Visit to an outfitter that equips fire brigades. They want a firefighting quadcopter drone as a bare carrier. They hang their own tank, hose or release hook under it for each brigade, so we supply no firefighting kit.

**What it has to do**
- Lift 200 kg on a rope sling and hover with it for 4 minutes. The load can snatch at 2.5 g and may then hang on only half of its attachments.
- Come down under control with the load on if one motor fails.
- Give the outfitter's kit 12 V at 1 A and a data line.
- Run on 148 V batteries, because the brigades own those chargers.

**Where it lives and works**
- It takes off from a cleared pad 4 m square.
- It travels in a trailer bay 1.7 m square and 1.0 m high.
- Four people carry it, so 140 kg at most with batteries. Nothing that one person lifts alone may pass 25 kg.
- Two people in gloves make it ready in 5 minutes without tools.
- It stands on ground sloping 10 degrees, also while it is being packed away.
- Rain, hose spray and smoke are normal.

**Safety**
- The crew must be able to stop the rotors from outside their reach. One stuck contact must not defeat that stop, and one broken wire must not bring the aircraft down.
- With the batteries out, no finger may reach a live contact.

**Business**
- 60 aircraft a year.
- Works cost aim is 40,000 euro each, with tooling spread over five years. The outfitter will compare us on price, so repeated parts matter.
- We are a machining and sheet-metal shop. We lay up no composites and wind no motors.

## Design

**What 200 kg on a sling asks for**

1. **Take-off weight.** I budget 69 kg for the aircraft and 21 kg for each of two packs, 111 kg in all. Adding up the pieces and cables gives an estimated 127 kg, so I size the lift for 327 kg: 327 × 9.81 = 3,208 N.

2. **Eight rotors in four coaxial pods.**
   - Four single rotors of about 1.9 m would fit the 4 m pad and hover on less power, but one dead motor would tip the aircraft over.
   - Eight separate arms survive that, but eight 1,448 mm discs need a circle of 724 / sin 22.5° = 1,892 mm radius. That makes 5.2 m over the tips.
   - Coaxial pairs at 1,450 mm (front) and 1,370 mm (rear) span 3.50 × 3.44 m.

3. **Motor size.** Each rotor carries 401 N in hover, at an estimated 2,360 rpm and 27 N m. The motor gives 30 N m continuously and 47 N m at peak. At 2,800 rpm thrust rises by (2,800 / 2,360)² = 1.4 and torque to about 38 N m. Direct drive needs no gearbox.

4. **Yaw.** Both motors of a pod lean 3 degrees to the same side. A rotor's lean adds 401 × sin 3° × 1.45 = 30 N m to its own 27 N m of reaction, so yaw control about doubles.

**Getting 3.5 m into a 1.7 m bay**

5. **Arms fold sideways, all the same way round.**
   - Folding down fails. With the pin 58 mm under the arm axis, arm and pod hang 872 mm below the pin, and the packs stand 119 mm above the axis. That makes 1,049 mm against the 1.0 m limit.
   - Mirrored pairs fail too, because a front pod folded by 130 degrees ends 356 mm past the centre line and the two arms would cross.
   - Folded like a pinwheel, the aircraft is about 1.48 m square. The blades fold back along the arms.

6. **The fold joint.** A pod at top speed lifts 2 × 401 × 1.41 = 1,130 N. I take 1,200 N, which is 1,200 × 0.79 = 948 N m at the joint. Two milled 7075 halves meet on flat faces, with a 12 mm hardened pin on one side and a hook lever on the other. The hook's pull passes 2 mm beyond the pivot over 76 mm, or 1.5 degrees, so load holds it shut. A sprung catch backs it up. A plunger locks the folded arm.

7. **Arm tubes.** Bought carbon tubes, 80 mm outside with 2.5 mm walls. At the root the moment is 1,200 × 1.07 = 1,284 N m. Over 11,400 mm³ that is 112 MPa in the plain wall, low for such a tube. The dowel and bolt holes raise it locally, so the tube's maker must confirm the strength as drilled. Aluminium would add nearly 3 kg.

8. **Blade roots.** A 270 g blade with its centre about 0.30 m out pulls 0.27 × 0.30 × 293² = 7.0 kN. A 10 mm shoulder screw takes it in double shear at 45 MPa, between a hub and a clamp plate.

**A frame that two packs drop into**

9. **Frame.** Four 6061 box beams join at milled corner sockets, which also hold the arm tubes. One socket design serves all corners when turned over. A frame milled from plate would waste metal and machine hours against the cost aim.

10. **Sling points.** Four swivel lifting points screw through the beams into the sockets, so the load bends no bracket. A 2.5 g snatch on two of them is 2.5 × 1,962 / 2 = 2,450 N each, straight down. With the sling's legs 30 degrees off plumb it is 2,450 / cos 30° = 2,830 N, against 300 kg (2,943 N) rated.

11. **Two packs, not one.** A single 42 kg pack breaks the 25 kg limit. Each holds 148 V × 22 Ah = 3.3 kWh. They drop in from above between guide rails, plug in blind and are held by quarter-turn latches.

12. **Power path.** Each socket has its own contactor, which only the pack seated in it can close, so an empty socket is cut off from the other pack's plus pole. Its contacts lie 10 mm down 6.4 mm slots. Copper bars feed a 125 A fuse for each motor; the peak is 700 / 8 = 87.5 A.

13. **Stop.** Three channels run through a radio receiver and a button on the tail. The rotors are enabled while any two are closed.

**Keeping spray out and heat moving**

14. **Cooling.** The cover on each motor bell is a centrifugal fan that draws air through the stator. Each controller has its own fan in the pod wing, and a foam baffle keeps its outlet air from its inlets.

15. **Cables.** Four power cables and one signal cable run inside each arm. They bend round guides of 20 mm radius at the fold, and their slack lies coiled in the outer tube.

16. **Nose and underside box.** Moulded ASA covers with foam seals enclose the avionics in the nose, which stand on a sheet-metal deck. The underside box carries two 12 V converters, the terrain radar and the payload socket.

**How the pieces are made**

- Milled: hinge halves, levers, mounts, hubs, sockets, posts and latches.
- Turned: motor bases, bells, shafts and pins. The shafts and pins are hardened and ground.
- Laser-cut, bent where needed: tray, deck, ribs, clamp plates and copper bars.
- Moulded: pod wings (480 a year, one shape for all eight places), pod caps, cooling covers, nose halves and underside box. Their main walls lean by about 1 degree or more.
- Printed in nylon powder: guides, bore liners and brace tees, which need no tool.
- Bent tube: skids, at a 72 mm radius.
- Bought: tubes, blades, stators, magnet rings, controllers, packs, contactors, the placard and avionics apart from the hub board.

**Order of assembly and service**

1. Glue and screw the frame on a flat table, then fit the landing gear and lifting points.
2. Build the tray with contactors, bars, fuses and sockets, and lower it in.
3. Fit guides, posts, underside box, stop units, placard and the avionics deck.
4. Bond and dowel each arm from the root outward, and pull the cables through.
5. Screw on the motors through the windows in their bells, then fit controllers, baffles, covers and propellers.
6. Connect the cables from above, then close the housing and nose.
7. Lower the packs in and fit their latches.

A motor comes off as a unit once its propeller, cooling cover and pod wing are removed and its controller is taken off to free the phase leads.

**Check against the brief**

| Target | Verdict |
|---|---|
| 200 kg payload | 1.4 times the weight on paper; to be tested |
| 4 min hover | 60 kW × 4 min = 4.0 of 6.5 kWh; to be tested |
| One motor lost | Missed as drawn. That pod and its opposite give 565 N each, the others 1,130 N: 3,390 N against 3,208 N. Balancing the unequal arms takes off about 90 N. Thin, and at 38 N m above the motors' 30 N m continuous rating; to be tested. The 90 N or so left over is too little to steer with, so stronger motors must turn the propellers faster than 2,800 rpm. I have yet to settle the speed; it costs weight and current, and arms, fold joints and blade roots must be reckoned again for the higher load |
| 2.5 g snatch | Lifting points hold, 2,830 of 2,943 N, if the sling's legs stay within 30 degrees of plumb. That takes legs of at least 230 / sin 30° = 460 mm, which the outfitter has to confirm; threads and frame to be tested |
| 12 V, 1 A and data | Met: one 5 A converter has about 1.5 A left after the aircraft's own loads, and the payload socket has its own CAN bus |
| 148 V batteries | Voltage met, 40 cells × 3.7 V. Open: I must ask the outfitter whether the brigades' chargers suit 40 cells and the packs' plug with its pilot contacts |
| 4 m pad | Met, 3.50 × 3.44 m |
| Trailer bay | Met, about 1.48 m square and 0.89 m high |
| 140 kg | Estimated 127 kg, over my own 111 kg budget; to be weighed. Stronger motors and larger skids may add 13 kg between them |
| 25 kg single lift | Met, 21 kg |
| Ready in 5 min, gloved | No tools needed; time to be tested |
| 10 degree slope | Missed if folded in the wrong order |
| Rain, spray and smoke | To be tested |
| Stop with one fault | Two-of-three circuit provides it as far as the hub board; to be tested. Beyond that, a broken throttle or enable wire stops one motor, so this stays open until the stronger motors are in |
| Finger-safe contacts | Met: the 12 mm standard test finger can't pass the 6.4 mm slots |
| 40,000 euro | Not costed; needs quotes before release, with tooling spread over 5 × 60 = 300 aircraft. One motor, one wing shape and one socket design serve it, as do box beams and printed small parts |

Weak spots:
- **Packing order.** Folded in diagonal pairs with the packs in, the aircraft stands on an estimated 20 degrees. In the worst order that falls to 10.7 degrees, and to 2.8 with the packs out. Nothing enforces the order, so a placard on the tail beam, beside the stop button, tells the crew to fold opposite arms in turn and lift the packs out last. A placard holds nothing up, so the skids must stand wider apart and reach further fore and aft, until even the worst order with the packs out is safe on 10 degrees. How far has to be worked out from the weighed centre of gravity; it adds weight, and the folded pods must still clear the legs.
- **One pack lost.** The other carries hover current for only 60 s, and barely: two packs sag from 148 to an estimated 136 V in hover, one alone to about 121 V, where 60 kW takes 496 A of its 500 A. Whether a nearly spent pack holds that and still leaves some for steering must be tested; if not, packs, sockets and contactors need a higher rating. From too high up the aircraft would fall, so the flight controller must start the descent by itself, at 1 m/s, and cap the flying height at 40 m above the ground; neither function is in the model yet. The descent then takes 40 of the 60 s. A descent on one nearly spent pack must confirm it before release; if it covers less, the cap comes down.
- **Fold joint.** It is meant to hold 1,500 N m, an estimate that needs a load test before flight.

The model below still has the old skids and motors. I won't release the aircraft until both are put right and the descent on one pack is tested.

design.py (build123d, millimetres) builds the pieces and their assembly, and ends with product, the parts list, where each made piece names the folder of its shop programs. Its other words: bodies: what moves as one, the first standing still; joins: how the copies of a body hold; joints: a tree, each at 0 in the pose drawn; stops: copies that meet at the end of a range; followers: pushed along until they touch; springs: their two ends; cables: drawn only; order: each copy with the way it comes from, and how far; show: about six seconds of the product at work; carries: the load of its use; yearly: how many are made in a year; spec: the ratings, loads, sizes and flows of such a product; drives: what moves each axis; tools: tool points with their payload; balances: it walks, flies, swims or balances. Part 1 of 4:

FILE: design.py
"""Heavy-lift coaxial firefighting drone: four folding arms, eight rotors, 200 kg payload. The nose points to -y."""
import functools
import math
from collections import defaultdict

from build123d import *


# ---- Airframe. Heights on the airframe count from the arm axis.
ARM_Z = 685
FRONT_REACH, REAR_REACH = 1450, 1370  # centre to rotor axis
ARMS = {1: (1, -1), 2: (-1, -1), 3: (-1, 1), 4: (1, 1)}  # the corner at which each stands
TUBE_D = 80
TUBE_WALL = 2.5
SOCKET_D = TUBE_D + 0.2  # 0.1 bond line
SHOULDER_D = 74  # the tubes stop on this shoulder
LEAD_IN = 0.5
DRAFT, WELL_D = 1, 8.5  # moulded covers, and the wells that their screws lie in
SLOPE = math.tan(math.radians(DRAFT))
BAY_X, BAY_Y = 365, 440
FRAME_H, BEAM_WALL = 90, 3
SIDE_W, SIDE_END = 45, 160
CROSS_W, CROSS_END = 30, 171
TRAY_T, TRAY_BEND, TRAY_L, TRAY_FLOOR, TRAY_TOP = 2.5, 3, 416, -80, 90
NOTCHES, NOTCH_PITCH, TRAY_NOTCH = 7, 26, (13, 14)  # along the top of each wall
RIVET_HOLE, RIVET_HEAD = 7, 1  # blind rivet nut M5; tray and deck bear on its flat head
TRAY_OUT = BAY_X / 2 + TRAY_T
SIDE_IN = TRAY_OUT + RIVET_HEAD
SIDE_X = SIDE_IN + SIDE_W / 2
CROSS_Y = (BAY_Y + CROSS_W) / 2
ROOT_R, ROOT_DEPTH, ROOT_DOWEL_R, SOCKET_EDGE = 380, 84, 340, 2
DOWEL_D, DOWEL_L, DOWEL_HOLE = 6, 12, 6.1  # flush dowels clock each bonded tube within 0.1 degrees and leave its bore free for the cables
COLLAR_D, COLLAR_TIP_D, COLLAR_L = 88, 84, 16
LEG_Y, LEG_SCREW = 148, 50  # the legs and bay posts stand here, between two screws
CROSS_SCREWS = (135, 159)
TONGUE_T, TONGUE_PAST, TONGUE_R = 10, 12, 2
TONGUE_PLAY, TONGUE_BOND = 0.5, 0.3  # beside and above each tongue, for the extrusion's tolerance; gap-filling epoxy takes it up
CABLE_BORE, CABLE_BORE_END = 36, 229
BORE_LINER_D, BORE_LINER_T, BORE_LINER_LIP, BORE_LINER_FLANGE = CABLE_BORE - 0.4, 1.6, 3, (37, 61, 2)
WINDOW_L, WINDOW_H, WINDOW_Z = 96, 56, -7  # cable way through tray and side beam
TRAY_SCREWS = [(s * 70, 20) for s in (-1, 1)]  # y and z
GUIDE_Y, GUIDE_SCREW_Z = 140, (-20, 20)  # these screws hold the tray and the packs' guides
DECK_SCREW_X, DECK_SCREW_Z = 100, (-4, 32)
STOP_SCREW_X, STOP_Z, STOP_RECEIVER_X = 40, 15, -105  # the stop button and the remote stop's receiver are on the tail
PLACARD_X, PLACARD = 112, (100, 70, 0.5)  # the packing order, beside the stop button

# ---- Arm fold. Origin on the tube's axis in the split face, x outward, pin on +y.
FOLD_R = 660
FOLD = 130
HINGE_W, HINGE_H, HINGE_EDGE = 90, 108, 7
INNER_BLOCK, INNER_L, CONE_TIP_D, INNER_SEAT, CONE_DOWEL_X, CONE_SPOT = 50, 140, 85, 52, -100, 45.5
OUTER_BLOCK, OUTER_L, OUTER_SEAT = 52, 130, 46
WAIST_D, NOTCH_D, NOTCH_X, BAND_X, BAND_EDGE = 100, 94, 78, 86, 8
BAND_BOLT_X, BAND_BOLT_Z = 103, 22
ROOM_W, ROOM_H, ROOM_R, ROOM_FLOOR, ROOM_EDGE = 80, 96, 12, 6, 1  # room for the cables to swing in
BEND_R, BEND_X, BEND_Y, BEND_H, BEND_WALL = 20, 18.6, 46.5, 50, 3.5  # they bend round a guide in each half
COIL_X, COIL_L, COIL_TURNS, COIL_SPREAD = BAND_BOLT_X + 20, 440, 3, 2.3  # their slack lies coiled in the outer tube
PIN_Y, PIN_D, PIN_HEAD_D, PIN_HEAD_H, PIN_THREAD = 58, 12, 18, 4, 15
KNUCKLE_R, KNUCKLE_TOP, KNUCKLE_CORNER, KNUCKLE_WEB, KNUCKLE_FOOT = 11, 20, 29, 36, 45
LOCK_R, LOCK_ANGLE, LOCK_PIN, LOCK_HOLE, LOCK_BITE, LOCK_STROKE = 22, 160, 6, 6.5, 4, 5.5  # indexing plunger M10, about the hinge pin; it locks the folded arm
LOCK_DEPTH, LOCK_THREAD, LOCK_HEX, LOCK_KNOB = 6, 12, (12, 4), (21, 11)
LUG_Z, KNUCKLE_Z, WEB_T, WEB_X = (33, 46), (11, 31.4), 8, 10
BUSH_D, BUSH_L, BUSH_FLANGE_D, BUSH_FLANGE_T = 14, 20, 20, 1.5
PIVOT_X, PIVOT_Y, KEEPER_X, CAM_D, EAR_R, EAR_Z = -36, -57, 40, 8, 9, (32.7, 44)
KEEPER_Y = PIVOT_Y - 2  # past centre by 1.5 degrees, so the arm's load holds the lever shut
THROW, EAR_HOLES = 0.2, {1: 9, -1: 7.5}  # both latch pins are eccentrics, which set the hook's draw by 0.4 either way
LEVER_H, LEVER_OUT, LEVER_T, LEVER_OPEN, HOOK_T, HOOK_TIP, LIP_L, LIP_T = 64, -77, 14, 45, 10, -51, 8, 4
BEZEL_X, BEZEL_H, BEZEL_T, BEZEL_CORNER = (-8, 48), 58, 2, 14
BUTTON, BUTTON_PROUD, BUTTON_R, CATCH_PLAY, CATCH_TRAVEL = 28, 2, 4, 0.3, 7.5
CATCH_FRONT, CATCH_TIP, CATCH_RAMP = KEEPER_X - CAM_D / 2 - 0.7, KEEPER_X + 2.5, 42
RAIL_Y, RAIL_Z, RAIL_L = -68.5, 8.5, 60  # the catch slides on two dowels
SPRING_Y, SPRING_D, SPRING_WIRE, SPRING_X, SPRING_L, SPRING_FREE = -67.5, 6, 0.7, -5, 28, 36

# ---- Motor pod. Origin where the rotor axis meets the tube's, x outward.
LEAN = 3  # both motors lean toward +y
MOUNT_W, MOUNT_H, MOUNT_BACK, MOUNT_FRONT, MOUNT_EDGE = 92, 120, -77, 50, 8
MOUNT_SEAT, MOUNT_DOWEL_X, MOUNT_BORE = -29, -52, 60
CAGE_X, CAGE_H, CAGE_R = (-25, 42), 100, 9.5
RELIEF_X, RELIEF_Z, RELIEF_DEPTH = (-71, -43), (35, 50), 20
ESC_SCREWS = [(x, z) for x in (-31, 46) for z in (-30, 30)]
ESC_X, ESC_H, ESC_IN, ESC_FLANGE, FIN_H = (-26, 39), 84, 11, 4, 20
FAN_X, FAN, FAN_T = 8, 60, 15
SUPPLY_PLUGS, PHASE_PLUGS, SIGNAL_PLUG, PLUG_DEPTH = (2, 12), [(30, z) for z in (-34, -22, -10)], -14, 8  # x and z on the controller
WING_ROWS = [(46, -77, 57.5, 108), (52, -75, 57.3, 107), (80, -39, 56.5, 98), (99, -13, 41, 90), (103, -7, 35, 82)]  # y, back, front, height
WING_EDGE, SKIN = 9, 2
INLET_X, INLET_W, INLET_PITCH, INLETS = (-42, -10), 6, 11, 6
OUTLET_W, OUTLET_PITCH, OUTLETS, BAFFLE_T, BAFFLE_SQUEEZE = 5, 8, 9, 3, 0.4
WING_SCREWS, WING_FOOT = [(-64, -27), (-64, 27), (46, 0)], 3
CAP_TIP, CAP_H, CAP_TIP_W, CAP_TIP_H, CAP_SCREW_Z, LAMP_D = 82, 114, 84, 96, 39, 44
DISH_D, DISH_DEPTH, LAMP_DEPTH = (59, 52), 5, 14

# ---- Motor and propeller. z runs from the mount's face outward.
FOOT_D, FOOT_H, PILOT_D, PILOT_H, FOOT_CIRCLE = 84, 13, 54, 3, 72
SKIRT_D, SKIRT_T, SKIRT_VENTS, SKIRT_VENT_D, SKIRT_VENT_R = 150, 2.5, 12, 14, 64
GROOVE_Z, SEAT_D, SEAT_WALL, STACK_Z, STACK_H, STATOR_D, COIL_END = 17, 104, 3, 34, 32, 138, 6
SLOTS, POLES, MAGNET_T, AIR_GAP = 36, 42, 3.3, 0.7
LEAD_R, LEAD_ANGLES, LEAD_HOLE = 35, (20, 33.5, 47), 7
LEAD_SLOT = (27, 11)  # passes the leads with their plugs on
SHAFT_D, SHAFT_BORE, BEARING_D, BEARING_W, BEARING_Z, RING_D = 25, 20, 47, 12, (4, 63), 32  # bearing 6005-2RS C3
CLIP_GROOVE_D, CLIP_GROOVE_W, CLIP_T = 23.9, 1.3, 1.2  # DIN 471 25 x 1.2
SHAFT_END, SHAFT_HEAD_D, SHAFT_HEAD_H = -1, 32, 3
BELL_D, BELL_Z, BELL_WALL, WEB_Z, BELL_TOP, BOSS_D, BOSS_TOP = 155, 18, 2, 79, 84, 56, 98
RING_Z = (32, 68)
WEEP_Z, WEEP = 25, (20, 6)  # two opposite drain slots in the bell
VENT_R, VENT_ANGLE = (30, 64), 30  # windows in the bell
COVER_D, COVER_Z, COVER_TOP, COVER_SCREW_R, COVER_SINK, VANES = 176, 83, 97.5, 70, 1, 12
HUB_SQUARE, HUB_W, HUB_T, BLOCK, BLOCK_R, PLATE_T, WASHER_T, WASHER_D = 30, 44, 7, 52, 4, 5, 1, 36
EAR_BLEND, ROOT_EDGE = 4, 3  # where each ear meets the hub's block; the blade's rounded edges clear it
PROP_D, BLADE_PIVOT, ROOT_W, ROOT_T, NECK_L, BLADE_BOLT_HOLE = 1448, 50, 40, 13, 34, 10.1
BLADE_SHOULDER, BOLT_COLLAR = 30, (18, 10.5, 4)  # the shoulder ends 1 inside the hub, so the nut sets the blade's friction
BLADE_Z = BOSS_TOP + HUB_T + WASHER_T + ROOT_T / 2
PLATE_Z = BOSS_TOP + HUB_T + 2 * WASHER_T + ROOT_T
# along the span, leading edge, chord, thickness, pitch, how far it is an aerofoil
BLADE_ROWS = [(24, 19, 38, 12, 0, 0), (48, 19, 39, 12, 2, 0.1), (80, 22, 54, 11, 8, 0.6), (120, 29, 78, 10, 13, 1), (170, 34, 92, 9, 15, 1),
              (240, 35, 90, 8, 13, 1), (320, 34, 83, 7, 11, 1), (400, 32, 75, 6, 10, 1), (480, 29, 66, 5, 9, 1), (560, 26, 56, 5, 8, 1),
              (620, 22, 48, 4, 7, 1), (655, 16, 40, 3, 6, 1), (PROP_D / 2 - BLADE_PIVOT, 2, 26, 2, 6, 1)]

# ---- Landing gear
SKID_D, SKID_WALL, SKID_X = 32, 2, 320
SKID_BEND, SKID_CORNER = 72, 428
HUMP_FOOT, HUMP_TOP, HUMP_H, BRACE_Z, BRACE_WALL, BRACE_GAP = 198, 105, 100, 302, 1.5, 20
FLANGE_T, FLANGE_W, FLANGE_L = 6, 44, 128
LIFT_THREAD, LIFT_BASE, LIFT_RING, LIFT_H = 20, (25, 9), (44, 25), 47  # swivel lifting point M8
BARREL_D, BARREL_WALL, BARREL_L, BARREL_BOLT, LEG_GAP = 38, 2.8, 58, 36, 10
TEE_D, TEE_RING_D, TEE_L, TEE_REACH, TEE_SLIT, TEE_EAR, TEE_EAR_T = 39, 43, 76, 58, 1.5, 25, 6
TEE_BOLT, TEE_BOSS_D, TEE_BOSS_W = 38, 16, 41
LEG_TOP = ARM_Z - FRAME_H / 2 - FLANGE_T
SPLAY = math.atan2(SKID_X - SIDE_X, LEG_TOP - SKID_D / 2)
SKID_H = (LEG_TOP - SKID_D / 2) / math.cos(SPLAY)
RAKE = math.atan2(SKID_CORNER - LEG_Y, SKID_H)
MITRE = math.acos(math.cos(SPLAY) * math.cos(RAKE))
TEE_ANGLE = math.degrees(math.acos(math.sin(SPLAY) * math.cos(RAKE)))
BRACE_X = SKID_X - (BRACE_Z - SKID_D / 2) * math.tan(SPLAY)

# ---- Battery bay and power distribution
PAD_X, PAD_W, PAD_L, PAD_T, PAD_R = 168, 20, 148, 10, 5
PACK_X, PACK_Y, PACK_AT, PACK_TOP, PACK_LID, PACK_NOSE_Z = 358, 180, 128, 100, 26, 53.5
PACK_Z = TRAY_FLOOR + TRAY_T + PAD_T
HANDLE_W, HANDLE_T, HANDLE_RISE = 30, 8, 19
GRIP_WELL = (140, 96, 25)  # under the handle: a gloved hand has 36 of room
GUIDE_W, GUIDE_T, GUIDE_Z, GUIDE_TAPER, GUIDE_FLOOR, GUIDE_PLAY = 24, 12, (-40, 85), 25, 5, 0.5
POST_W, POST_T, POST_FOOT_W, POST_FOOT_T, POST_TOP, POST_SLOT, POST_CHEEK = 64, 14, 38, 5, PACK_TOP + 1, (12, 30), 6
LATCH_L, LATCH_W, LATCH_T, LATCH_SHOULDER, LATCH_SINK = 46, 16, 6.8, 10, 3
BUFFER_X, BUFFER, BUFFER_SINK = -38, (10, 3), 1.4  # a rubber buffer under each latch is squeezed 0.6 on the lid
DETENT_R, DETENT_L, BALL_D, BALL_OUT, DIMPLE_D = POST_W / 4, 16, 4.5, 1.5, 4.9  # ball plunger M8
HOUSING_L, HOUSING_W, HOUSING_TOP, HOUSING_BEND, HOUSING_FOOT, HARNESS_GAP = 340, 74, 50, 3, 53, (264, 10)
HOUSING_SCREWS = [(x, y) for x in (-150, 150) for y in (-46, 46)]
END_T, END_SLIT, COLLAR_T, COLLAR_W = 10, 0.6, 5, 6  # closed-cell foam shuts the housing's ends and roof
CONTACTOR_X, CONTACTOR_D, CONTACTOR_H, CONTACTOR_SCREW_Y, TERMINAL_PITCH, TERMINAL = 59, 56, 55, 18, 26, (16, 4)  # one for each socket
BUS_X, LINK_X = CONTACTOR_X - TERMINAL_PITCH / 2, CONTACTOR_X + TERMINAL_PITCH / 2  # its inner terminal carries the bus bar, its outer one the socket's link
BAR_T, BAR_EDGE, SPINE_W, TAB_W, BAR_PAD, BAR_END = 5, 32, 14, 18, 17, 7
INSULATOR_D, BAR_GAP = 14, 20  # the return bar stands this far above the bus bar
BAR_Z = TRAY_FLOOR + TRAY_T + CONTACTOR_H
RETURN_Z = BAR_Z + BAR_T + BAR_GAP
PLUG_X, PLUG_L, PLUG_W, PLUG_TOP, POLE_PITCH = 36, 54, 38, HOUSING_TOP + COLLAR_T + 0.5, 30
PLUS_X, MINUS_X = PLUG_X + POLE_PITCH / 2, PLUG_X - POLE_PITCH / 2  # plus is the outer blade and minus the inner, in either bay
TOWER, CONTACT_WELL, TOWER_DRAIN, PILOT_PLUG, PLUG_PLAY = (15, 36, 33), (11, 32, 25), (3, 4), (7, 20, 6), 0.7
BLADE_T, BLADE_L, BLADE_H, BLADE_RIM, BLADE_TIP = 5, 26, 25, 2, 5  # each of the pack's blades lies in a plastic frame
FUSE_X, FUSE_SPAN, FUSE_ROWS, FUSE_BODY, FUSE_TAG, FUSE_OFFSET = 94, 42, (10, 25), (18, 26), (12.5, 1), 7  # bolt-in fuse, size 18 x 26 on 42 centres
LUG_Y, LUG_L, LUG_T, LUG_TUBE, LUG_RISE = BAR_EDGE - SPINE_W / 2, 24, 2, 7.5, 4.2  # on the bars, two lugs lie back to back under each screw
FEED_X, FEED_L, FEED_TUBE, FEED_RISE = 14, 18, 5, 2.7
FEED_LANES, FUSE_Y, FUSE_L = (11, 28), -80, 50
LINER_T, LINER_LEG, LINER_PLAY = 1.2, 3, 0.1  # nylon grommet strip
FLOOR_RUN = TRAY_FLOOR + TRAY_T + 5  # the harness runs under the packs at this height
SIGNAL_X, SIGNAL_Z = {1: 118, -1: 112}, {1: -31, -1: -25}  # rear and front arms' signal cables, on the floor and as they leave the housing
STOP_LANES, CONVERTER_LANES, RADAR_LANE, AERIAL_LANE = (-104, -98, -92), (-25, 27), 102, 60

# ---- Underside box
BELLY_L, BELLY_W, BELLY_Y, BELLY_Z, BELLY_STEP_X, BELLY_STEP_Z, BELLY_WALL = 290, 60, -177, -215, -70, -192, 2.5
BELLY_EAR, BELLY_SCREWS = (316, 48, 3), [(x, BELLY_Y + y) for x in (-152, 152) for y in (-16, 16)]
BELLY_FOOT, BELLY_FOOT_D, BELLY_FOOT_H = (-125, BELLY_Y - 10), 34, 14
BELLY_CREASE, BELLY_PANEL = [(-125, -178), (130, -104)], 1.5
CONVERTER_X, CONVERTER, RADAR_X, RADAR = (-28, 46), (70, 40, 60), 114, (46, 46, 26)
OUTLET_X, OUTLET_Z, PANEL_HOLE, DRAIN_X = 80, -115, 22.5, 86
AERIAL_X, AERIAL_Z, AERIAL_D, AERIAL_L, AERIAL_REACH = 120, -100, 13, 105, 20  # the link's two aerials hang behind the box, below the frame and the packs

# ---- Nose. A row: height, half width at the back, then x and y of the shoulder's corner, its root and the ridge's corner.
NOSE_BACK, NOSE_SPLIT, NOSE_WALL, CREASE = -222, -20, 2.5, 2.5
NOSE_ROWS = [(-84, 146, 140, -304, 72, -378, 48, -414), (-70, 166, 162, -318, 84, -398, 57, -432), (-45, 183, 181, -330, 93, -412, 65, -446),
             (-20, 185, 183, -332, 95, -415, 69, -451), (38, 184, 182, -331, 94, -414, 68, -450),
             (51, 180, 177, -324, 96, -400, 68, -431), (58, 177, 172, -296, 98, -326, 68, -420), (88, 159, 155, -268, 100, -280, 70, -368), (106, 150, 148, -246, 102, -248, 76, -272)]
LIGHT_Z, LIGHT_L, LIGHT_H, LIGHT_RIM, LIGHT_BACK, LIGHT_LENS = 9, 86, 11, 2.5, 12, (18, 2.5)
LIGHT_RECESS, EYE_RECESS, RECESS = (98, 24), 7, 1
EYE_Z, EYE_W, EYE_H = 3, 96, 16
ANTENNA_X, ANTENNA_Y, ANTENNA_Z, ANTENNA_D, ANTENNA_H, ANTENNA_SEAT_D = 168, -260, 66, 44, 39, 28
STUD_L, STUD_HOLE = 10, 8.4  # antennas and aerials stand on hollow M8 studs
DECK_T, DECK_BEND, DECK_TOP, DECK_SLOT_Y = 2.5, 3, 40, -270
RIB_X, RIB_EDGE, RIB_TAB_Z, RIB_FOOT_Y, RIB_SCREW_Y = 86.5, 108, -11, (-385, -263), (-375, -325, -275)
RIB_TOP = [(-275, DECK_TOP), (-345, 0), (RIB_FOOT_Y[0], -6)]
SEAM_T, SEAM_GAP, SEAM_W = 2, 1.4, 6  # foam gasket between cover and chin
GASKET_T, GASKET_GAP, GASKET_X, GASKET_BACK, GLAND_T = 3, 2, (177, 184), (-227.5, -220), 5  # foam between them and the beam
DECK_PLAN = [(178, -258), (177, -329), (91, -408), (64, -444)]
NOSE_SCREWS = [(s * x, y) for s in (-1, 1) for x, y in ((158, -304), (62, -398))]
PILLAR_L, CHIN_FOOT = 60, 3
HUB_Y, HUB_BOARD, HUB_HOLES, HUB_RISE = -325, (170, 58, 1.6), [(x, y) for x in (-79, -14, 79) for y in (-23, 8)], 8
HUB_REAR, HUB_FRONT, HUB_LIGHTS, HUB_PILOT = 21, -22, 56, (4, 28)
ARM_PLUGS = {k: sx * (75 if sy > 0 else 60) for k, (sx, sy) in ARMS.items()}  # x of the plugs in the hub's rear row, for board and harness alike
STOP_PLUGS, CONVERTER_PLUGS, PACK_PLUG, PAYLOAD_PLUG, RADAR_PLUG = (-46, -37, -28), (-15, 15), 0, 30, 45
PILOT_Y, PILOT_CASE, DAMPER_T = -386, (84, 48, 26), 3  # flight controller
RADIO_X, RADIO_Y, RADIO = 130, -308, (40, 60, 22)
CAMERA_Y, CAMERA = -427, (30, 24, 36)

PITCH = {3: 0.5, 4: 0.7, 5: 0.8, 6: 1, 8: 1.25, 10: 1.5}
CLEAR = {3: 3.4, 4: 4.5, 5: 5.5, 6: 6.6, 8: 9}
UP, DOWN = (Align.CENTER, Align.CENTER, Align.MIN), (Align.CENTER, Align.CENTER, Align.MAX)
X, Y, Z = Vector(1, 0, 0), Vector(0, 1, 0), Vector(0, 0, 1)
SIDES = (1, -1)


def facing(x, y, z, way=Z):
    """A place on a face, with its z pointing out of the material."""
    return Location(Plane((x, y, z), z_dir=way))


def polar(r, degrees):
    return r * math.cos(math.radians(degrees)), r * math.sin(math.radians(degrees))


def drill(d, depth, places):
    with Locations(*places):
        Cylinder(d / 2, depth, align=DOWN, mode=Mode.SUBTRACT)


def tap(d, depth, places):
    """A blind thread, drilled three pitches deeper."""
    drill(d, depth, places)
    drill(round(d - PITCH[d], 1), depth + 3 * PITCH[d], places)


def well(d, depth, places, mode=Mode.SUBTRACT):
    """A cone that is d across at its place and widens by the draft."""
    with Locations(*places):
        Cone(d / 2 + depth * SLOPE, d / 2, depth, align=DOWN, mode=mode)


def outline(corners, plane=Plane.XY):
    """A sketch of straight sides; a corner (x, y, r) is rounded."""
    with BuildSketch() as flat:
        with BuildLine():
            Polyline(*[c[:2] for c in corners], close=True)
        make_face()
        for x, y, r in [c for c in corners if len(c) > 2]:
            fillet(flat.vertices().sort_by_distance((x, y, 0))[0], r)
    face = flat.face()
    return plane * (face if face.normal_at().Z > 0 else -face)


def turned(profile):
    """The half section (radius, z) of a round piece."""
    return outline(profile, Plane.XZ)


def slab(x, y, z, mode=Mode.ADD):
    """A block between two values on each axis."""
    with Locations((min(x), min(y), min(z))):
        Box(abs(x[1] - x[0]), abs(y[1] - y[0]), abs(z[1] - z[0]), align=Align.MIN, mode=mode)


# ================================================================ Frame
BEAM_JOINT = [(SIDE_X, LEG_Y - LEG_SCREW), (SIDE_X, LEG_Y)] + [(x, CROSS_Y) for x in CROSS_SCREWS]
SIDE_TIP, CROSS_TIP = LEG_Y - LEG_SCREW - TONGUE_PAST, CROSS_SCREWS[0] - TONGUE_PAST
TONGUE_Z = FRAME_H / 2 - BEAM_WALL - TONGUE_BOND
GUIDE_SCREWS = [(s * GUIDE_Y, z) for s in SIDES for z in GUIDE_SCREW_Z]
DECK_SCREWS = [(s * DECK_SCREW_X, z) for s in SIDES for z in DECK_SCREW_Z]
STOP_SCREWS = [(s * STOP_SCREW_X - x, STOP_Z) for x in (0, STOP_RECEIVER_X) for s in SIDES]  # on the tail beam, which is fitted turned round


def make_side_beam():
    with BuildPart() as beam:
        with BuildSketch(Plane.XZ):
            RectangleRounded(SIDE_W, FRAME_H, BEAM_WALL)
            Rectangle(SIDE_W - 2 * BEAM_WALL, FRAME_H - 2 * BEAM_WALL, mode=Mode.SUBTRACT)
        extrude(amount=SIDE_END, both=True)
        drill(CLEAR[8], FRAME_H, [facing(0, s * y, FRAME_H / 2) for s in SIDES for _, y in BEAM_JOINT[:2]])
        drill(RIVET_HOLE, BEAM_WALL, [facing(-SIDE_W / 2, y, z, -X) for y, z in TRAY_SCREWS + GUIDE_SCREWS])
        with BuildSketch(Plane.YZ.offset(-SIDE_W / 2)):
            with Locations((0, WINDOW_Z)):
                RectangleRounded(WINDOW_L, WINDOW_H, 8)
        extrude(amount=BEAM_WALL, mode=Mode.SUBTRACT)
    return beam.part


def end_beam(rivet_nuts):
    with BuildPart() as beam:
        with BuildSketch(Plane.YZ):
            RectangleRounded(CROSS_W, FRAME_H, BEAM_WALL)
            Rectangle(CROSS_W - 2 * BEAM_WALL, FRAME_H - 2 * BEAM_WALL, mode=Mode.SUBTRACT)
        extrude(amount=CROSS_END, both=True)
        drill(CLEAR[8], FRAME_H, [facing(s * x, 0, FRAME_H / 2) for s in SIDES for x in CROSS_SCREWS])
        drill(RIVET_HOLE, BEAM_WALL, [facing(x, -CROSS_W / 2, z, -Y) for x, z in rivet_nuts])
    return beam.part


def make_cross_beam():
    return end_beam(DECK_SCREWS)


def make_tail_beam():
    return end_beam(STOP_SCREWS)


def socket_plan():
    out, back, aside = SIDE_IN + SIDE_W, BAY_Y / 2 + CROSS_W, FRAME_H / math.sqrt(2)
    end = ROOT_R / math.sqrt(2)
    return [(SIDE_IN, SIDE_END), (out, SIDE_END), (out, out - aside, 9.5), (end + aside / 2, end - aside / 2), (end - aside / 2, end + aside / 2),
            (back - aside, back, 9.5), (CROSS_END, back), (CROSS_END, BAY_Y / 2), (SIDE_IN, BAY_Y / 2, 9.5)]


def make_corner_socket():
    """Drawn about the aircraft's centre. Turned over, it serves the neighbouring corners."""
    with BuildPart() as socket:
        extrude(outline(socket_plan()), amount=FRAME_H / 2, both=True)
        levels = socket.edges().group_by(Axis.Z)
        chamfer(levels[0] + levels[-1], SOCKET_EDGE)
        for plane, across, width, length in ((Plane.XZ.offset(-SIDE_END), SIDE_X, SIDE_W, SIDE_END - SIDE_TIP), (Plane.YZ.offset(CROSS_TIP), CROSS_Y, CROSS_W, CROSS_END - CROSS_TIP)):
            with BuildSketch(plane):
                with Locations(*[(across, s * (TONGUE_Z - TONGUE_T / 2)) for s in SIDES]):
                    RectangleRounded(width - 2 * (BEAM_WALL + TONGUE_PLAY), TONGUE_T, TONGUE_R)
            extrude(amount=length)
        chamfer(socket.edges().group_by(Axis.Y)[0] + socket.edges().group_by(Axis.X)[0], 1)
        mouth = Plane((*polar(ROOT_R, 45), 0), x_dir=Z, z_dir=X + Y)
        drill(SOCKET_D, ROOT_DEPTH, [mouth])
        with Locations(mouth):
            Cone(SOCKET_D / 2 - LEAD_IN, SOCKET_D / 2 + LEAD_IN, 2 * LEAD_IN, align=DOWN, mode=Mode.SUBTRACT)
        drill(CABLE_BORE, CABLE_BORE_END - SIDE_END, [facing(SIDE_X, SIDE_END, 0, -Y)])
        drill(8, FRAME_H, [facing(x, y, FRAME_H / 2) for x, y in BEAM_JOINT])
        tap(8, 19, [facing(SIDE_X, LEG_Y + LEG_SCREW, s * FRAME_H / 2, s * Z) for s in SIDES])
        drill(DOWEL_D, FRAME_H, [facing(*polar(ROOT_DOWEL_R, 45), FRAME_H / 2)])
    return socket.part


def make_bore_liner():
    """Drawn like the corner socket. It stands proud of both edges of the cable bore; its flange lies between the tongues."""
    width, height, thick = BORE_LINER_FLANGE
    with BuildPart() as liner:
        mouth = Plane((SIDE_X, SIDE_END, 0), x_dir=X, z_dir=Y)
        with BuildSketch(mouth):
            RectangleRounded(width, height, 6)
        extrude(amount=-thick)
        with BuildSketch(mouth):
            Circle(BORE_LINER_D / 2)
        extrude(amount=ROOT_DEPTH)
        drill(BORE_LINER_D - 2 * BORE_LINER_T, 2 * ROOT_DEPTH, [facing(SIDE_X, SIDE_END - thick, 0, -Y)])
        split(bisect_by=Plane((*polar(ROOT_R - ROOT_DEPTH + BORE_LINER_LIP, 45), 0), z_dir=X + Y), keep=Keep.BOTTOM)
        fillet(liner.faces().sort_by(Axis.Y)[0].inner_wires()[0].edges(), BORE_LINER_T)
        fillet(liner.edges().filter_by(GeomType.ELLIPSE), 0.5)
    return liner.part


COLLAR_PROFILE = [(SOCKET_D / 2 + LEAD_IN, 0), (COLLAR_D / 2, 0), (COLLAR_D / 2, COLLAR_L / 2), (COLLAR_TIP_D / 2, COLLAR_L), (SOCKET_D / 2, COLLAR_L), (SOCKET_D / 2, LEAD_IN)]


def make_root_collar():
    with BuildPart() as collar:
        revolve(turned(COLLAR_PROFILE), Axis.Z)
    return collar.part


def carbon_tube(start, end, holes):
    """Drawn from radius start to end along its arm. Each hole passes one wall."""
    with BuildPart() as tube:
        with BuildSketch(Plane.YZ):
            Circle(TUBE_D / 2)
            Circle(TUBE_D / 2 - TUBE_WALL, mode=Mode.SUBTRACT)
        extrude(amount=end - start)
        for d, r, z, way in holes:
            drill(d, TUBE_D, [facing(*(Vector(r - start, 0, z) + way * TUBE_D), way)])
    return tube.part


def make_inner_tube():
    return carbon_tube(ROOT_R - ROOT_DEPTH, FOLD_R - INNER_SEAT, [(DOWEL_HOLE, r, 0, s * Z) for r in (ROOT_DOWEL_R, FOLD_R + CONE_DOWEL_X) for s in SIDES])


def outer_tube(reach):
    band = [(CLEAR[6], FOLD_R + BAND_BOLT_X, s * BAND_BOLT_Z, Y) for s in SIDES] + [(DOWEL_HOLE, FOLD_R + BAND_BOLT_X, 0, -Y)]
    return carbon_tube(FOLD_R + OUTER_SEAT, reach + MOUNT_SEAT, band + [(DOWEL_HOLE, reach + MOUNT_DOWEL_X, 0, s * Y) for s in SIDES])


def make_front_tube():
    return outer_tube(FRONT_REACH)


def make_rear_tube():
    return outer_tube(REAR_REACH)


# ================================================================ Arm fold
def knuckle_plan(way):
    """Knuckle of the half that lies toward way. Its heel lands flat on the other half's side when the arm is folded."""
    gap, sin, cos = PIN_Y - HINGE_W / 2, math.sin(math.radians(FOLD)), math.cos(math.radians(FOLD))
    heel = lambda s: (-s * cos - gap * sin, s * sin - gap * cos)
    corners = [(0, -gap), (0, -KNUCKLE_R), (-KNUCKLE_R, -KNUCKLE_R, 7), (*heel((KNUCKLE_R - gap * sin) / cos), 8), (*heel((KNUCKLE_TOP + gap * cos) / sin), 3),
               (KNUCKLE_CORNER, KNUCKLE_TOP, 8), (KNUCKLE_WEB, -gap, 10), (KNUCKLE_FOOT, -gap), (KNUCKLE_FOOT, -gap - 2), (0, -gap - 2)]
    return [(way * c[0], PIN_Y + c[1], *c[2:]) for c in corners]


def hinge_half(way, block, seat, barrel, knuckle_z, ear):
    """Block, knuckles, latch ears and tube socket. barrel: the turned outline as (distance from the split, radius)."""
    with BuildPart() as half:
        revolve(outline([(way * block, 0), *[(way * x, r) for x, r in barrel], (way * barrel[-1][0], 0)], Plane.XZ), Axis.X)
        Box(4 * INNER_L, HINGE_W, 2 * HINGE_H, mode=Mode.INTERSECT)
        with BuildSketch(Plane.YZ) as section:
            Rectangle(HINGE_W, HINGE_H)
            chamfer(section.vertices(), HINGE_EDGE)
        extrude(amount=way * block)
        for s in SIDES:
            extrude(outline(knuckle_plan(way), Plane.XY.offset(s * knuckle_z[0])), amount=s * (knuckle_z[1] - knuckle_z[0]))
            with BuildSketch(Plane.XY.offset(s * EAR_Z[0])):
                with Locations(ear):
                    Circle(EAR_R)
                    Rectangle(2 * EAR_R, -ear[1] - HINGE_W / 2, align=(Align.CENTER, Align.MIN))
            extrude(amount=s * (EAR_Z[1] - EAR_Z[0]))
        with BuildSketch(Plane.YZ):
            RectangleRounded(ROOM_W, ROOM_H, ROOM_R)
        extrude(amount=way * (seat - ROOM_FLOOR), mode=Mode.SUBTRACT)
        with BuildSketch(Plane.YZ):
            RectangleRounded(ROOM_W + 2 * ROOM_EDGE, ROOM_H + 2 * ROOM_EDGE, ROOM_R + ROOM_EDGE)
        extrude(amount=way * ROOM_EDGE, taper=45, mode=Mode.SUBTRACT)
        end = barrel[-1][0]
        bore = [(0, 0), (0, SHOULDER_D / 2), (seat, SHOULDER_D / 2), (seat, SOCKET_D / 2), (end - LEAD_IN, SOCKET_D / 2), (end, SOCKET_D / 2 + LEAD_IN), (end, 0)]
        revolve(outline([(way * x, r) for x, r in bore], Plane.XZ), Axis.X, mode=Mode.SUBTRACT)
        for s, size in EAR_HOLES.items():
            drill(size, HINGE_H / 2, [facing(*ear, s * HINGE_H / 2, s * Z)])
    return half.part


CONE = [(INNER_BLOCK, HINGE_H / 2 - 0.5), (INNER_L, CONE_TIP_D / 2)]
BAND = [(OUTER_BLOCK, WAIST_D / 2), (NOTCH_X, WAIST_D / 2), (NOTCH_X, NOTCH_D / 2), (BAND_X, NOTCH_D / 2), (BAND_X, HINGE_H / 2 - 0.5),
        (OUTER_L - BAND_EDGE, HINGE_H / 2 - 0.5), (OUTER_L, HINGE_H / 2 - 0.5 - BAND_EDGE)]


PIVOT_EAR, KEEPER_EAR = (PIVOT_X, PIVOT_Y - THROW), (KEEPER_X, KEEPER_Y - THROW)
CONE_SPOT_D = 14
BAND_BOLTS = [facing(BAND_BOLT_X, -HINGE_W / 2, s * BAND_BOLT_Z, -Y) for s in SIDES]
BAND_DOWEL = facing(BAND_BOLT_X, HINGE_W / 2, 0, Y)
LOCK_SEAT = Pos(0, PIN_Y) * facing(*polar(LOCK_R, LOCK_ANGLE), LUG_Z[1])  # underneath, so that no water stands in its hole
LOCK_SOCKET = Pos(0, PIN_Y) * facing(*polar(LOCK_R, LOCK_ANGLE - FOLD), KNUCKLE_Z[1])  # comes under the plunger as the heels land


def make_hinge_inner():
    with BuildPart() as half:
        add(hinge_half(-1, INNER_BLOCK, INNER_SEAT, CONE, LUG_Z, PIVOT_EAR))
        drill(PIN_D, HINGE_H, [facing(0, PIN_Y, HINGE_H / 2)])
        drill(10, LUG_Z[1] - LUG_Z[0], [LOCK_SEAT])
        drill(DOWEL_D, HINGE_H, [facing(CONE_DOWEL_X, 0, HINGE_H / 2)])
        drill(CONE_SPOT_D, HINGE_H / 2 - CONE_SPOT, [facing(CONE_DOWEL_X, 0, s * HINGE_H / 2, s * Z) for s in SIDES])
    return half.part


def make_hinge_outer():
    with BuildPart() as web:  # a third rib between the knuckles
        extrude(outline(knuckle_plan(1)), amount=WEB_T / 2, both=True)
        split(bisect_by=Plane.YZ.offset(WEB_X))
    with BuildPart() as half:
        add([hinge_half(1, OUTER_BLOCK, OUTER_SEAT, BAND, KNUCKLE_Z, KEEPER_EAR), web.part])
        drill(BUSH_D, HINGE_H, [facing(0, PIN_Y, HINGE_H / 2)])
        drill(6, HINGE_W / 2, BAND_BOLTS)
        drill(DOWEL_D, HINGE_W / 2, [BAND_DOWEL])
        drill(LOCK_HOLE, LOCK_DEPTH, [LOCK_SOCKET])
        y, z = PIN_Y + KNUCKLE_TOP, KNUCKLE_Z[1]  # a ramp pushes back the plunger's pin as the arm folds
        extrude(outline([(y - LOCK_BITE - 1, z + 1), (y + 1, z + 1), (y + 1, z - LOCK_BITE - 1)], Plane.YZ), amount=KNUCKLE_WEB, both=True, mode=Mode.SUBTRACT)
    return half.part


def make_lock_body():
    with BuildPart() as body:
        with BuildSketch():
            RegularPolygon(LOCK_HEX[0] / 2, 6, major_radius=False)
        extrude(amount=LOCK_HEX[1])
        Cylinder(5, LOCK_THREAD, align=DOWN)
        Cylinder(LOCK_PIN / 2 + 0.03, 4 * LOCK_THREAD, mode=Mode.SUBTRACT)
    return body.part


def make_lock_pin():
    """Its spring pushes it into the knuckle of the folded arm; the knob draws it out."""
    r, tip, knob, foot, top = LOCK_PIN / 2, KNUCKLE_Z[1] - LUG_Z[1] - LOCK_BITE, LOCK_KNOB[0] / 2, LOCK_HEX[1], LOCK_HEX[1] + LOCK_KNOB[1]
    with BuildPart() as pin:
        revolve(turned([(0, tip), (r - 0.8, tip), (r, tip + 0.8), (r, foot), (knob - 4, foot), (knob - 4, foot + 3), (knob, top - 4), (knob, top, 2.5), (0, top)]), Axis.Z)
    return pin.part


def make_cable_guide():
    """Lies on the pin's side of the cable room, and keeps the folded bundle off its edge."""
    with BuildPart() as guide:
        with Locations((BEND_X, BEND_Y)):
            Cylinder(BEND_R, BEND_H)
            Cylinder(BEND_R - BEND_WALL, BEND_H, mode=Mode.SUBTRACT)
        slab((ROOM_EDGE / 2, ROOM_W), (0, ROOM_W / 2), (-BEND_H, BEND_H), Mode.INTERSECT)
    return guide.part


PIN_SHANK = 2 * LUG_Z[1] - 3  # the thread starts inside the lower lug
PIN_PROFILE = [(0, PIN_HEAD_H), (PIN_HEAD_D / 2 - 1, PIN_HEAD_H), (PIN_HEAD_D / 2, PIN_HEAD_H - 1), (PIN_HEAD_D / 2, 0), (PIN_D / 2 - 0.015, 0),
               (PIN_D / 2 - 0.015, -PIN_SHANK + 1), (5, -PIN_SHANK), (5, -PIN_SHANK - PIN_THREAD + 1), (4, -PIN_SHANK - PIN_THREAD), (0, -PIN_SHANK - PIN_THREAD)]
PIN_FLATS, PIN_CENTRE = 14, 2.6  # centre hole


def make_hinge_pin():
    with BuildPart() as pin:
        revolve(turned(PIN_PROFILE), Axis.Z)
        with Locations((0, 0, -PIN_SHANK - PIN_THREAD)):
            Cone(PIN_CENTRE * math.tan(math.radians(30)), 0, PIN_CENTRE, align=UP, mode=Mode.SUBTRACT)
        for s in SIDES:
            slab((s * PIN_FLATS / 2, s * PIN_HEAD_D), (-PIN_HEAD_D, PIN_HEAD_D), (1, PIN_HEAD_H), Mode.SUBTRACT)
    return pin.part


BUSH_BORE = PIN_D + 0.06  # closes by 0.03 when the bush is pressed in
BUSH_PROFILE = [(BUSH_BORE / 2, BUSH_FLANGE_T), (BUSH_FLANGE_D / 2, BUSH_FLANGE_T), (BUSH_FLANGE_D / 2, 0), (BUSH_D / 2 + 0.02, 0),
                (BUSH_D / 2 + 0.02, 1 - BUSH_L), (BUSH_D / 2 - 0.3, -BUSH_L), (BUSH_BORE / 2, -BUSH_L)]


def make_hinge_bush():
    with BuildPart() as bush:
        revolve(turned(BUSH_PROFILE), Axis.Z)
    return bush.part


JOURNALS = [size - 0.03 for size in EAR_HOLES.values()]
CAM_Z = (EAR_Z[0] - EAR_Z[1] - 0.2, 0.2 - EAR_Z[0] - EAR_Z[1])
CAM_HEAD_D, CAM_FLATS, CAM_SHANK, CAM_THREAD, CAM_CENTRE = 14, 10, 2 * EAR_Z[1] - 2, 11, 2


def make_latch_pin():
    """Turned by its flats until the hook draws without play, then held by its nut."""
    tip = -CAM_SHANK - CAM_THREAD
    with BuildPart() as pin:
        revolve(turned([(0, PIN_HEAD_H), (CAM_HEAD_D / 2 - 1, PIN_HEAD_H), (CAM_HEAD_D / 2, PIN_HEAD_H - 1), (CAM_HEAD_D / 2, 0), (JOURNALS[0] / 2, 0),
                        (JOURNALS[0] / 2, CAM_Z[0] + LEAD_IN), (JOURNALS[0] / 2 - LEAD_IN / 2, CAM_Z[0]),
                        (JOURNALS[1] / 2, CAM_Z[0]), (JOURNALS[1] / 2, 0.7 - CAM_SHANK), (3, -CAM_SHANK), (3, tip + 0.6), (2.4, tip), (0, tip)]), Axis.Z)
        with Locations((0, THROW, CAM_Z[0])):
            Cylinder(CAM_D / 2 - 0.01, CAM_Z[0] - CAM_Z[1], align=DOWN)
        with Locations((0, 0, tip)):
            Cone(CAM_CENTRE * math.tan(math.radians(30)), 0, CAM_CENTRE, align=UP, mode=Mode.SUBTRACT)
        for s in SIDES:
            slab((s * CAM_FLATS / 2, s * CAM_HEAD_D), (-CAM_HEAD_D, CAM_HEAD_D), (1, PIN_HEAD_H), Mode.SUBTRACT)
    return pin.part


LEVER_IN = LEVER_OUT + LEVER_T  # this face rests on the keeper pin
HOOK_X = KEEPER_X + CAM_D / 2
WINDOW_X = (CATCH_FRONT - BUTTON - CATCH_TRAVEL, CATCH_FRONT)
BEZEL_Y = LEVER_OUT - BEZEL_T
RAILS = [facing(HOOK_X + HOOK_T, RAIL_Y, s * RAIL_Z, X) for s in SIDES]
CATCH_BEHIND, CATCH_BACK = KEEPER_Y + CAM_D / 2 + CATCH_PLAY, -HINGE_W / 2 - 0.5
RAMP_FOOT = (CATCH_TIP, CATCH_BEHIND + 1)


def lever_plan():
    """Hub with a heel that lands on the hinge when the lever is open, the back, the finger lip, the hook, and a heel that keeps it from swinging across the joint."""
    gap = -PIVOT_Y - HINGE_W / 2
    heel = lambda s: tuple(a + b + c for a, b, c in zip((PIVOT_X, PIVOT_Y), polar(gap, 90 + LEVER_OPEN), polar(s, 180 + LEVER_OPEN)))
    tip, shut = HOOK_X + HOOK_T, PIVOT_Y + gap - 0.4
    return [(*heel(-2), 6), (*heel(9), 2), (PIVOT_X - 6, PIVOT_Y - 11, 8), (PIVOT_X + 18, LEVER_OUT, 20), (tip + LIP_L, LEVER_OUT, 1.5), (tip + LIP_L, LEVER_OUT + LIP_T, 1.5),
            (tip, LEVER_OUT + LIP_T), (tip, HOOK_TIP, 2), (HOOK_X + 1.5, HOOK_TIP), (HOOK_X, HOOK_TIP - 1.5), (HOOK_X, LEVER_IN),
            (PIVOT_X + 23, LEVER_IN, 7.5), (PIVOT_X + 21, shut, 2), (PIVOT_X + 3, shut)]


def make_latch_lever():
    half = [(BEZEL_X[1], BEZEL_H / 2, 3), (BEZEL_X[0] + BEZEL_CORNER, BEZEL_H / 2, 6), (BEZEL_X[0], BEZEL_H / 2 - BEZEL_CORNER, 6)]
    with BuildPart() as lever:
        extrude(outline(lever_plan()), amount=LEVER_H / 2, both=True)
        extrude(outline(half + [(x, -z, r) for x, z, r in half[::-1]], Plane.XZ.offset(-LEVER_OUT)), amount=BEZEL_T)
        drill(CAM_D + 0.03, LEVER_H, [facing(PIVOT_X, PIVOT_Y, LEVER_H / 2)])
        with BuildSketch(Plane.XZ.offset(-LEVER_IN)):
            with Locations((sum(WINDOW_X) / 2, 0)):
                RectangleRounded(BUTTON + CATCH_TRAVEL, BUTTON + 2 * CATCH_PLAY, BUTTON_R - 0.5)
        extrude(amount=LEVER_T + BEZEL_T, mode=Mode.SUBTRACT)
        with BuildSketch(Plane.XZ.offset(-LEVER_IN)):  # the spring's seat
            with Locations((SPRING_X + 8, 0)):
                RectangleRounded(16, SPRING_D + 2, 1.6)
        extrude(amount=LEVER_IN - SPRING_Y + SPRING_D / 2 + 0.3, mode=Mode.SUBTRACT)
        drill(DOWEL_D, RAIL_L, RAILS)
        drill(DOWEL_D - 0.2, RAIL_L + 0.6, RAILS)
    return lever.part


def make_latch_catch():
    """The orange button. Its nose lies behind the keeper pin, and a ramp pushes it back as the lever shuts."""
    ramp_top = (CATCH_TIP - (CATCH_BACK - RAMP_FOOT[1]) * math.tan(math.radians(CATCH_RAMP)), CATCH_BACK)
    with BuildPart() as catch:
        with BuildSketch(Plane.XZ.offset(-LEVER_IN)):
            with Locations((CATCH_FRONT - BUTTON / 2, 0)):
                RectangleRounded(BUTTON, BUTTON, BUTTON_R)
        extrude(amount=LEVER_IN - BEZEL_Y + BUTTON_PROUD)
        chamfer(catch.edges().group_by(Axis.Y)[0], 1)
        nose = [(CATCH_FRONT - 9, LEVER_IN), (CATCH_FRONT, LEVER_IN), (CATCH_FRONT, CATCH_BEHIND), (CATCH_TIP, CATCH_BEHIND), RAMP_FOOT, ramp_top, (CATCH_FRONT - 9, CATCH_BACK)]
        extrude(outline(nose), amount=BUTTON / 2 - BUTTON_R, both=True)
        drill(SPRING_D + 0.6, SPRING_X + SPRING_L - CATCH_FRONT + BUTTON, [facing(CATCH_FRONT - BUTTON, SPRING_Y, 0, -X)])
        drill(DOWEL_HOLE, RAIL_L, RAILS)
    return catch.part


def make_catch_spring():
    with BuildPart() as spring:
        with BuildSketch():
            Circle(SPRING_D / 2)
            Circle(SPRING_D / 2 - SPRING_WIRE, mode=Mode.SUBTRACT)
        extrude(amount=SPRING_L)
    return spring.part


# ================================================================ Motor pod
MOTOR_FACES = [Pos(0, 0, MOUNT_H / 2) * Rot(-LEAN, 0, 0), Pos(0, 0, -MOUNT_H / 2) * Rot(180 + LEAN, 0, 0)]
FOOT_SCREWS = [polar(FOOT_CIRCLE / 2, a) for a in range(0, 360, 90)]
LEADS = [polar(LEAD_R, a) for a in LEAD_ANGLES]
LEAD_WAY = Rot(0, 0, LEAD_ANGLES[1]) * Pos(LEAD_R, 0, 0)
FLANKS = [Location(), Rot(180, 0, 0)]
MOUNT_DOWEL = facing(MOUNT_DOWEL_X, MOUNT_W / 2, 0, Y)

def make_motor_mount():
    rise = MOUNT_W / 2 * math.tan(math.radians(LEAN))
    w, h = MOUNT_W / 2, MOUNT_H / 2
    with BuildPart() as mount:
        extrude(outline([(-w, -h - rise), (w, -h + rise), (w, h - rise), (-w, h + rise)], Plane.YZ.offset(MOUNT_BACK)), amount=MOUNT_FRONT - MOUNT_BACK)
        side = [(MOUNT_BACK, -h + MOUNT_EDGE), (MOUNT_BACK + 2 * MOUNT_EDGE, -h - MOUNT_EDGE), (MOUNT_FRONT, -h - MOUNT_EDGE)]
        extrude(outline(side + [(x, -z) for x, z in side[::-1]], Plane.XZ), amount=w, both=True, mode=Mode.INTERSECT)
        with BuildSketch(Plane.XZ):
            with Locations((sum(CAGE_X) / 2, 0)):
                RectangleRounded(CAGE_X[1] - CAGE_X[0], CAGE_H, CAGE_R)
        extrude(amount=w, both=True, mode=Mode.SUBTRACT)
        for s in SIDES:
            with BuildSketch(Plane.XZ.offset(s * w)):
                with Locations(*[(sum(RELIEF_X) / 2, k * sum(RELIEF_Z) / 2) for k in SIDES]):
                    RectangleRounded(RELIEF_X[1] - RELIEF_X[0], RELIEF_Z[1] - RELIEF_Z[0], 5.5)
            extrude(amount=-s * RELIEF_DEPTH, mode=Mode.SUBTRACT)
            tap(4, 10, [facing(x, s * w, z, s * Y) for x, z in ESC_SCREWS + WING_SCREWS])
        bore = [(MOUNT_BACK, 0), (MOUNT_BACK, SOCKET_D / 2 + LEAD_IN), (MOUNT_BACK + LEAD_IN, SOCKET_D / 2), (MOUNT_SEAT, SOCKET_D / 2), (MOUNT_SEAT, SHOULDER_D / 2),
                (0, SHOULDER_D / 2), (0, MOUNT_BORE / 2), (MOUNT_FRONT, MOUNT_BORE / 2), (MOUNT_FRONT, 0)]
        revolve(outline(bore, Plane.XZ), Axis.X, mode=Mode.SUBTRACT)
        drill(DOWEL_D, MOUNT_W, [MOUNT_DOWEL])
        drill(4, MOUNT_FRONT, [facing(MOUNT_FRONT, 0, s * CAP_SCREW_Z, X) for s in SIDES])
        for face in MOTOR_FACES:
            drill(PILOT_D + 0.1, PILOT_H + 1, [face])
            tap(6, 14, [face * Pos(x, y) for x, y in FOOT_SCREWS])
            with BuildSketch(face * LEAD_WAY):
                SlotOverall(*LEAD_SLOT, rotation=90)
            extrude(amount=-18, mode=Mode.SUBTRACT)
    return mount.part


ESC_FACE, FIN_ROOT = MOUNT_W / 2 - ESC_IN, MOUNT_W / 2 + ESC_FLANGE
FIN_LID = FIN_ROOT + FIN_H + 1
PLUG_FLOOR = ESC_FACE + PLUG_DEPTH


def make_speed_controller():
    """Potted controller. Its own fan blows into the middle of its fins; its keyed sockets face into the mount's cage."""
    y, lid = MOUNT_W / 2, FIN_LID
    with BuildPart() as case:
        slab(ESC_X, (y, lid), (-ESC_H / 2, ESC_H / 2))
        slab((ESC_X[0] + 4, ESC_X[1] - 1), (ESC_FACE, y), (1 - ESC_H / 2, ESC_H / 2 - 1))
        with Locations((sum(ESC_X) / 2, FIN_ROOT + FIN_H / 2, 0)):
            with GridLocations(4, 0, 15, 1):
                Box(2.6, FIN_H, ESC_H, mode=Mode.SUBTRACT)
        with BuildSketch(Plane.XZ.offset(-lid)):
            with Locations((FAN_X, 0)):
                RectangleRounded(FAN, FAN, 4)
        extrude(amount=-FAN_T)
        with BuildSketch(Plane.XZ.offset(1 - lid)):  # the fan's blades are left out
            with Locations((FAN_X, 0)):
                Circle(FAN / 2 - 1.5)
                Circle(FAN / 5, mode=Mode.SUBTRACT)
        extrude(amount=-FAN_T - 1, mode=Mode.SUBTRACT)
        for s in SIDES:
            slab((ESC_SCREWS[0][0] - 5, MOUNT_FRONT), (y, FIN_ROOT), (s * 22, s * 38))
        drill(CLEAR[4], ESC_FLANGE, [facing(x, FIN_ROOT, z, Y) for x, z in ESC_SCREWS])
        sockets = [(SUPPLY_PLUGS[0], s * SUPPLY_PLUGS[1]) for s in SIDES] + PHASE_PLUGS + [(SIGNAL_PLUG, 0)]
        drill(10, PLUG_DEPTH, [facing(x, ESC_FACE, z, -Y) for x, z in sockets])
    return case.part


def wing_body(inset):
    """The wing as a solid; with inset, the room inside it, open toward the mount."""
    with BuildPart() as body:
        for n, (y, back, front, high) in enumerate(WING_ROWS):
            back, front = back + 1.5 * inset, front - 1.2 * inset
            with BuildSketch(Plane.XZ.offset(inset * (n in (0, len(WING_ROWS) - 1)) - y)):
                with Locations(((back + front) / 2, 0)):
                    RectangleRounded(front - back, high - 2 * inset, WING_EDGE - inset)
        loft(ruled=True)
    return body.part


WING_WELLS = [facing(x, MOUNT_W / 2, z, -Y) for x, z in WING_SCREWS]


def wing_slots():
    """The controller's air leaves by these, above and below, in line with its fins."""
    with BuildSketch() as slots:
        with Locations((sum(ESC_X) / 2, FIN_ROOT + FIN_H / 2 + 0.5)):
            with GridLocations(OUTLET_PITCH, 0, OUTLETS, 1):
                SlotOverall(FIN_H, OUTLET_W, rotation=90)
    return slots.sketch


def make_pod_wing():
    with BuildPart() as room:
        add(wing_body(SKIN))
        well(WELL_D + 2 * SKIN, ESC_H, [p * Pos(0, 0, SKIN) for p in WING_WELLS])
    with BuildPart() as wing:
        add(wing_body(0))
        add(room.part, mode=Mode.SUBTRACT)
        drill(CLEAR[4], ESC_H, WING_WELLS)
        well(WELL_D, ESC_H, [p * Pos(0, 0, -WING_FOOT) for p in WING_WELLS])
        for s in SIDES:
            extrude(Pos(0, 0, s * ESC_H / 2) * wing_slots(), amount=s * MOUNT_H, mode=Mode.SUBTRACT)
        with BuildSketch(Plane.XZ.offset(-FIN_ROOT)):  # the fan draws through these, in the slope that faces the body
            with Locations((sum(INLET_X) / 2, 0)):
                with GridLocations(0, INLET_PITCH, 1, INLETS):
                    SlotOverall(INLET_X[1] - INLET_X[0], INLET_W)
        extrude(amount=-ESC_H, mode=Mode.SUBTRACT)
    return wing.part


def make_fan_baffle():
    """Sticks to the fins' lid round the fan and is squeezed by the wing: the inlets lie on one side of it and the outlets on the other."""
    a, b = WING_ROWS[1:3]
    _, back, front, high = [u + (v - u) * (FIN_LID + BAFFLE_T - 0.5 - a[0]) / (b[0] - a[0]) for u, v in zip(a, b)]
    back, front = back + 1.5 * SKIN - BAFFLE_SQUEEZE, front - 1.2 * SKIN + BAFFLE_SQUEEZE
    with BuildPart() as baffle:
        with BuildSketch():
            with Locations(((back + front) / 2, 0)):
                RectangleRounded(front - back, high - 2 * (SKIN - BAFFLE_SQUEEZE), WING_EDGE - SKIN + BAFFLE_SQUEEZE)
            with Locations((FAN_X, 0)):
                RectangleRounded(FAN, FAN, 4, mode=Mode.SUBTRACT)
            with Locations(WING_SCREWS[-1]):  # parts round the well of the wing's front screw
                Circle(WELL_D / 2 + SKIN + BAFFLE_SQUEEZE, mode=Mode.SUBTRACT)
                Rectangle(3 * WELL_D, 6, mode=Mode.SUBTRACT)
        extrude(amount=BAFFLE_T)
    return baffle.part


CAP_ROWS = [(MOUNT_FRONT, MOUNT_W - 0.6, CAP_H, 13), (CAP_TIP - 12, MOUNT_W - 1.6, CAP_H - 8, 18), (CAP_TIP, CAP_TIP_W - 6, CAP_TIP_H - 6, 20)]  # x, width, height, bevel
LAMP_X = CAP_TIP - DISH_DEPTH
CAP_WELLS = [facing(MOUNT_FRONT, 0, s * CAP_SCREW_Z, -X) for s in SIDES]


def cap_body(inset):
    """The cap as a solid; with inset, the room inside it, open toward the mount."""
    with BuildPart() as body:
        for n, (x, w, h, bevel) in enumerate(CAP_ROWS):
            with BuildSketch(Plane.YZ.offset(x - inset * (0.5, 0.25, 1)[n])) as section:
                Rectangle(w - 2 * inset, h - 2 * inset)
                chamfer(section.vertices(), bevel - 0.6 * inset)
                fillet(section.vertices(), 7 - inset)
        loft(ruled=True)
        with Locations(facing(CAP_TIP - inset, 0, 0, X)):
            Cone(DISH_D[1] / 2 + inset / 2, DISH_D[0] / 2 + inset / 2, DISH_DEPTH, align=DOWN, mode=Mode.SUBTRACT)
    return body.part


def make_pod_cap():
    with BuildPart() as room:
        add(cap_body(SKIN))
        well(WELL_D + 2 * SKIN, CAP_TIP, [p * Pos(0, 0, SKIN) for p in CAP_WELLS])
    with BuildPart() as cap:
        add(cap_body(0))
        add(room.part, mode=Mode.SUBTRACT)
        drill(CLEAR[4], CAP_TIP, CAP_WELLS)
        well(WELL_D, CAP_TIP, [p * Pos(0, 0, -WING_FOOT) for p in CAP_WELLS])
        drill(LAMP_D + 0.6, 2 * SKIN, [facing(LAMP_X, 0, 0, X)])
    return cap.part


def make_arm_lamp():
    with BuildPart() as lamp:
        revolve(turned([(0, -LAMP_DEPTH), (LAMP_D / 2, -LAMP_DEPTH), (LAMP_D / 2, 0), (LAMP_D / 2 + 3, 0), (LAMP_D / 2 + 3, 1.5), (LAMP_D / 2 - 4, 4), (0, 4)]), Axis.Z)
    return lamp.part


# ================================================================ Motor and propeller
STACK_TOP, TOWER_TOP = STACK_Z + STACK_H, BEARING_Z[1] + BEARING_W
BASE_OUTSIDE = [(PILOT_D / 2 - LEAD_IN, -PILOT_H), (PILOT_D / 2, LEAD_IN - PILOT_H), (PILOT_D / 2, 0), (FOOT_D / 2, 0), (FOOT_D / 2, FOOT_H), (SKIRT_D / 2 - 1, FOOT_H),
                (SKIRT_D / 2, FOOT_H + 1), (SKIRT_D / 2, FOOT_H + SKIRT_T), (SEAT_D / 2 + 1.5, FOOT_H + SKIRT_T), (SEAT_D / 2 + 1.5, STACK_Z), (SEAT_D / 2 - 0.03, STACK_Z),
                (SEAT_D / 2 - 0.03, STACK_TOP - LEAD_IN), (SEAT_D / 2 - LEAD_IN, STACK_TOP), (PILOT_D / 2, STACK_TOP), (PILOT_D / 2, TOWER_TOP)]
SEAT_TIGHT = 0.025  # the rings go into the warmed base with retaining compound for 180 deg C, which holds them when the motor is hot
SEAT_R = (BEARING_D - SEAT_TIGHT) / 2
BASE_INSIDE = [(SEAT_R + LEAD_IN, TOWER_TOP), (SEAT_R, TOWER_TOP - LEAD_IN), (SEAT_R, BEARING_Z[1]), (BEARING_D / 2 - 2, BEARING_Z[1]),
               (BEARING_D / 2 - 2, BEARING_Z[0] + BEARING_W), (SEAT_R, BEARING_Z[0] + BEARING_W), (SEAT_R, LEAD_IN - PILOT_H), (SEAT_R + LEAD_IN, -PILOT_H)]
SKIRT_HOLES = [polar(SKIRT_VENT_R, 360 * (k + 0.5) / SKIRT_VENTS) for k in range(SKIRT_VENTS)]
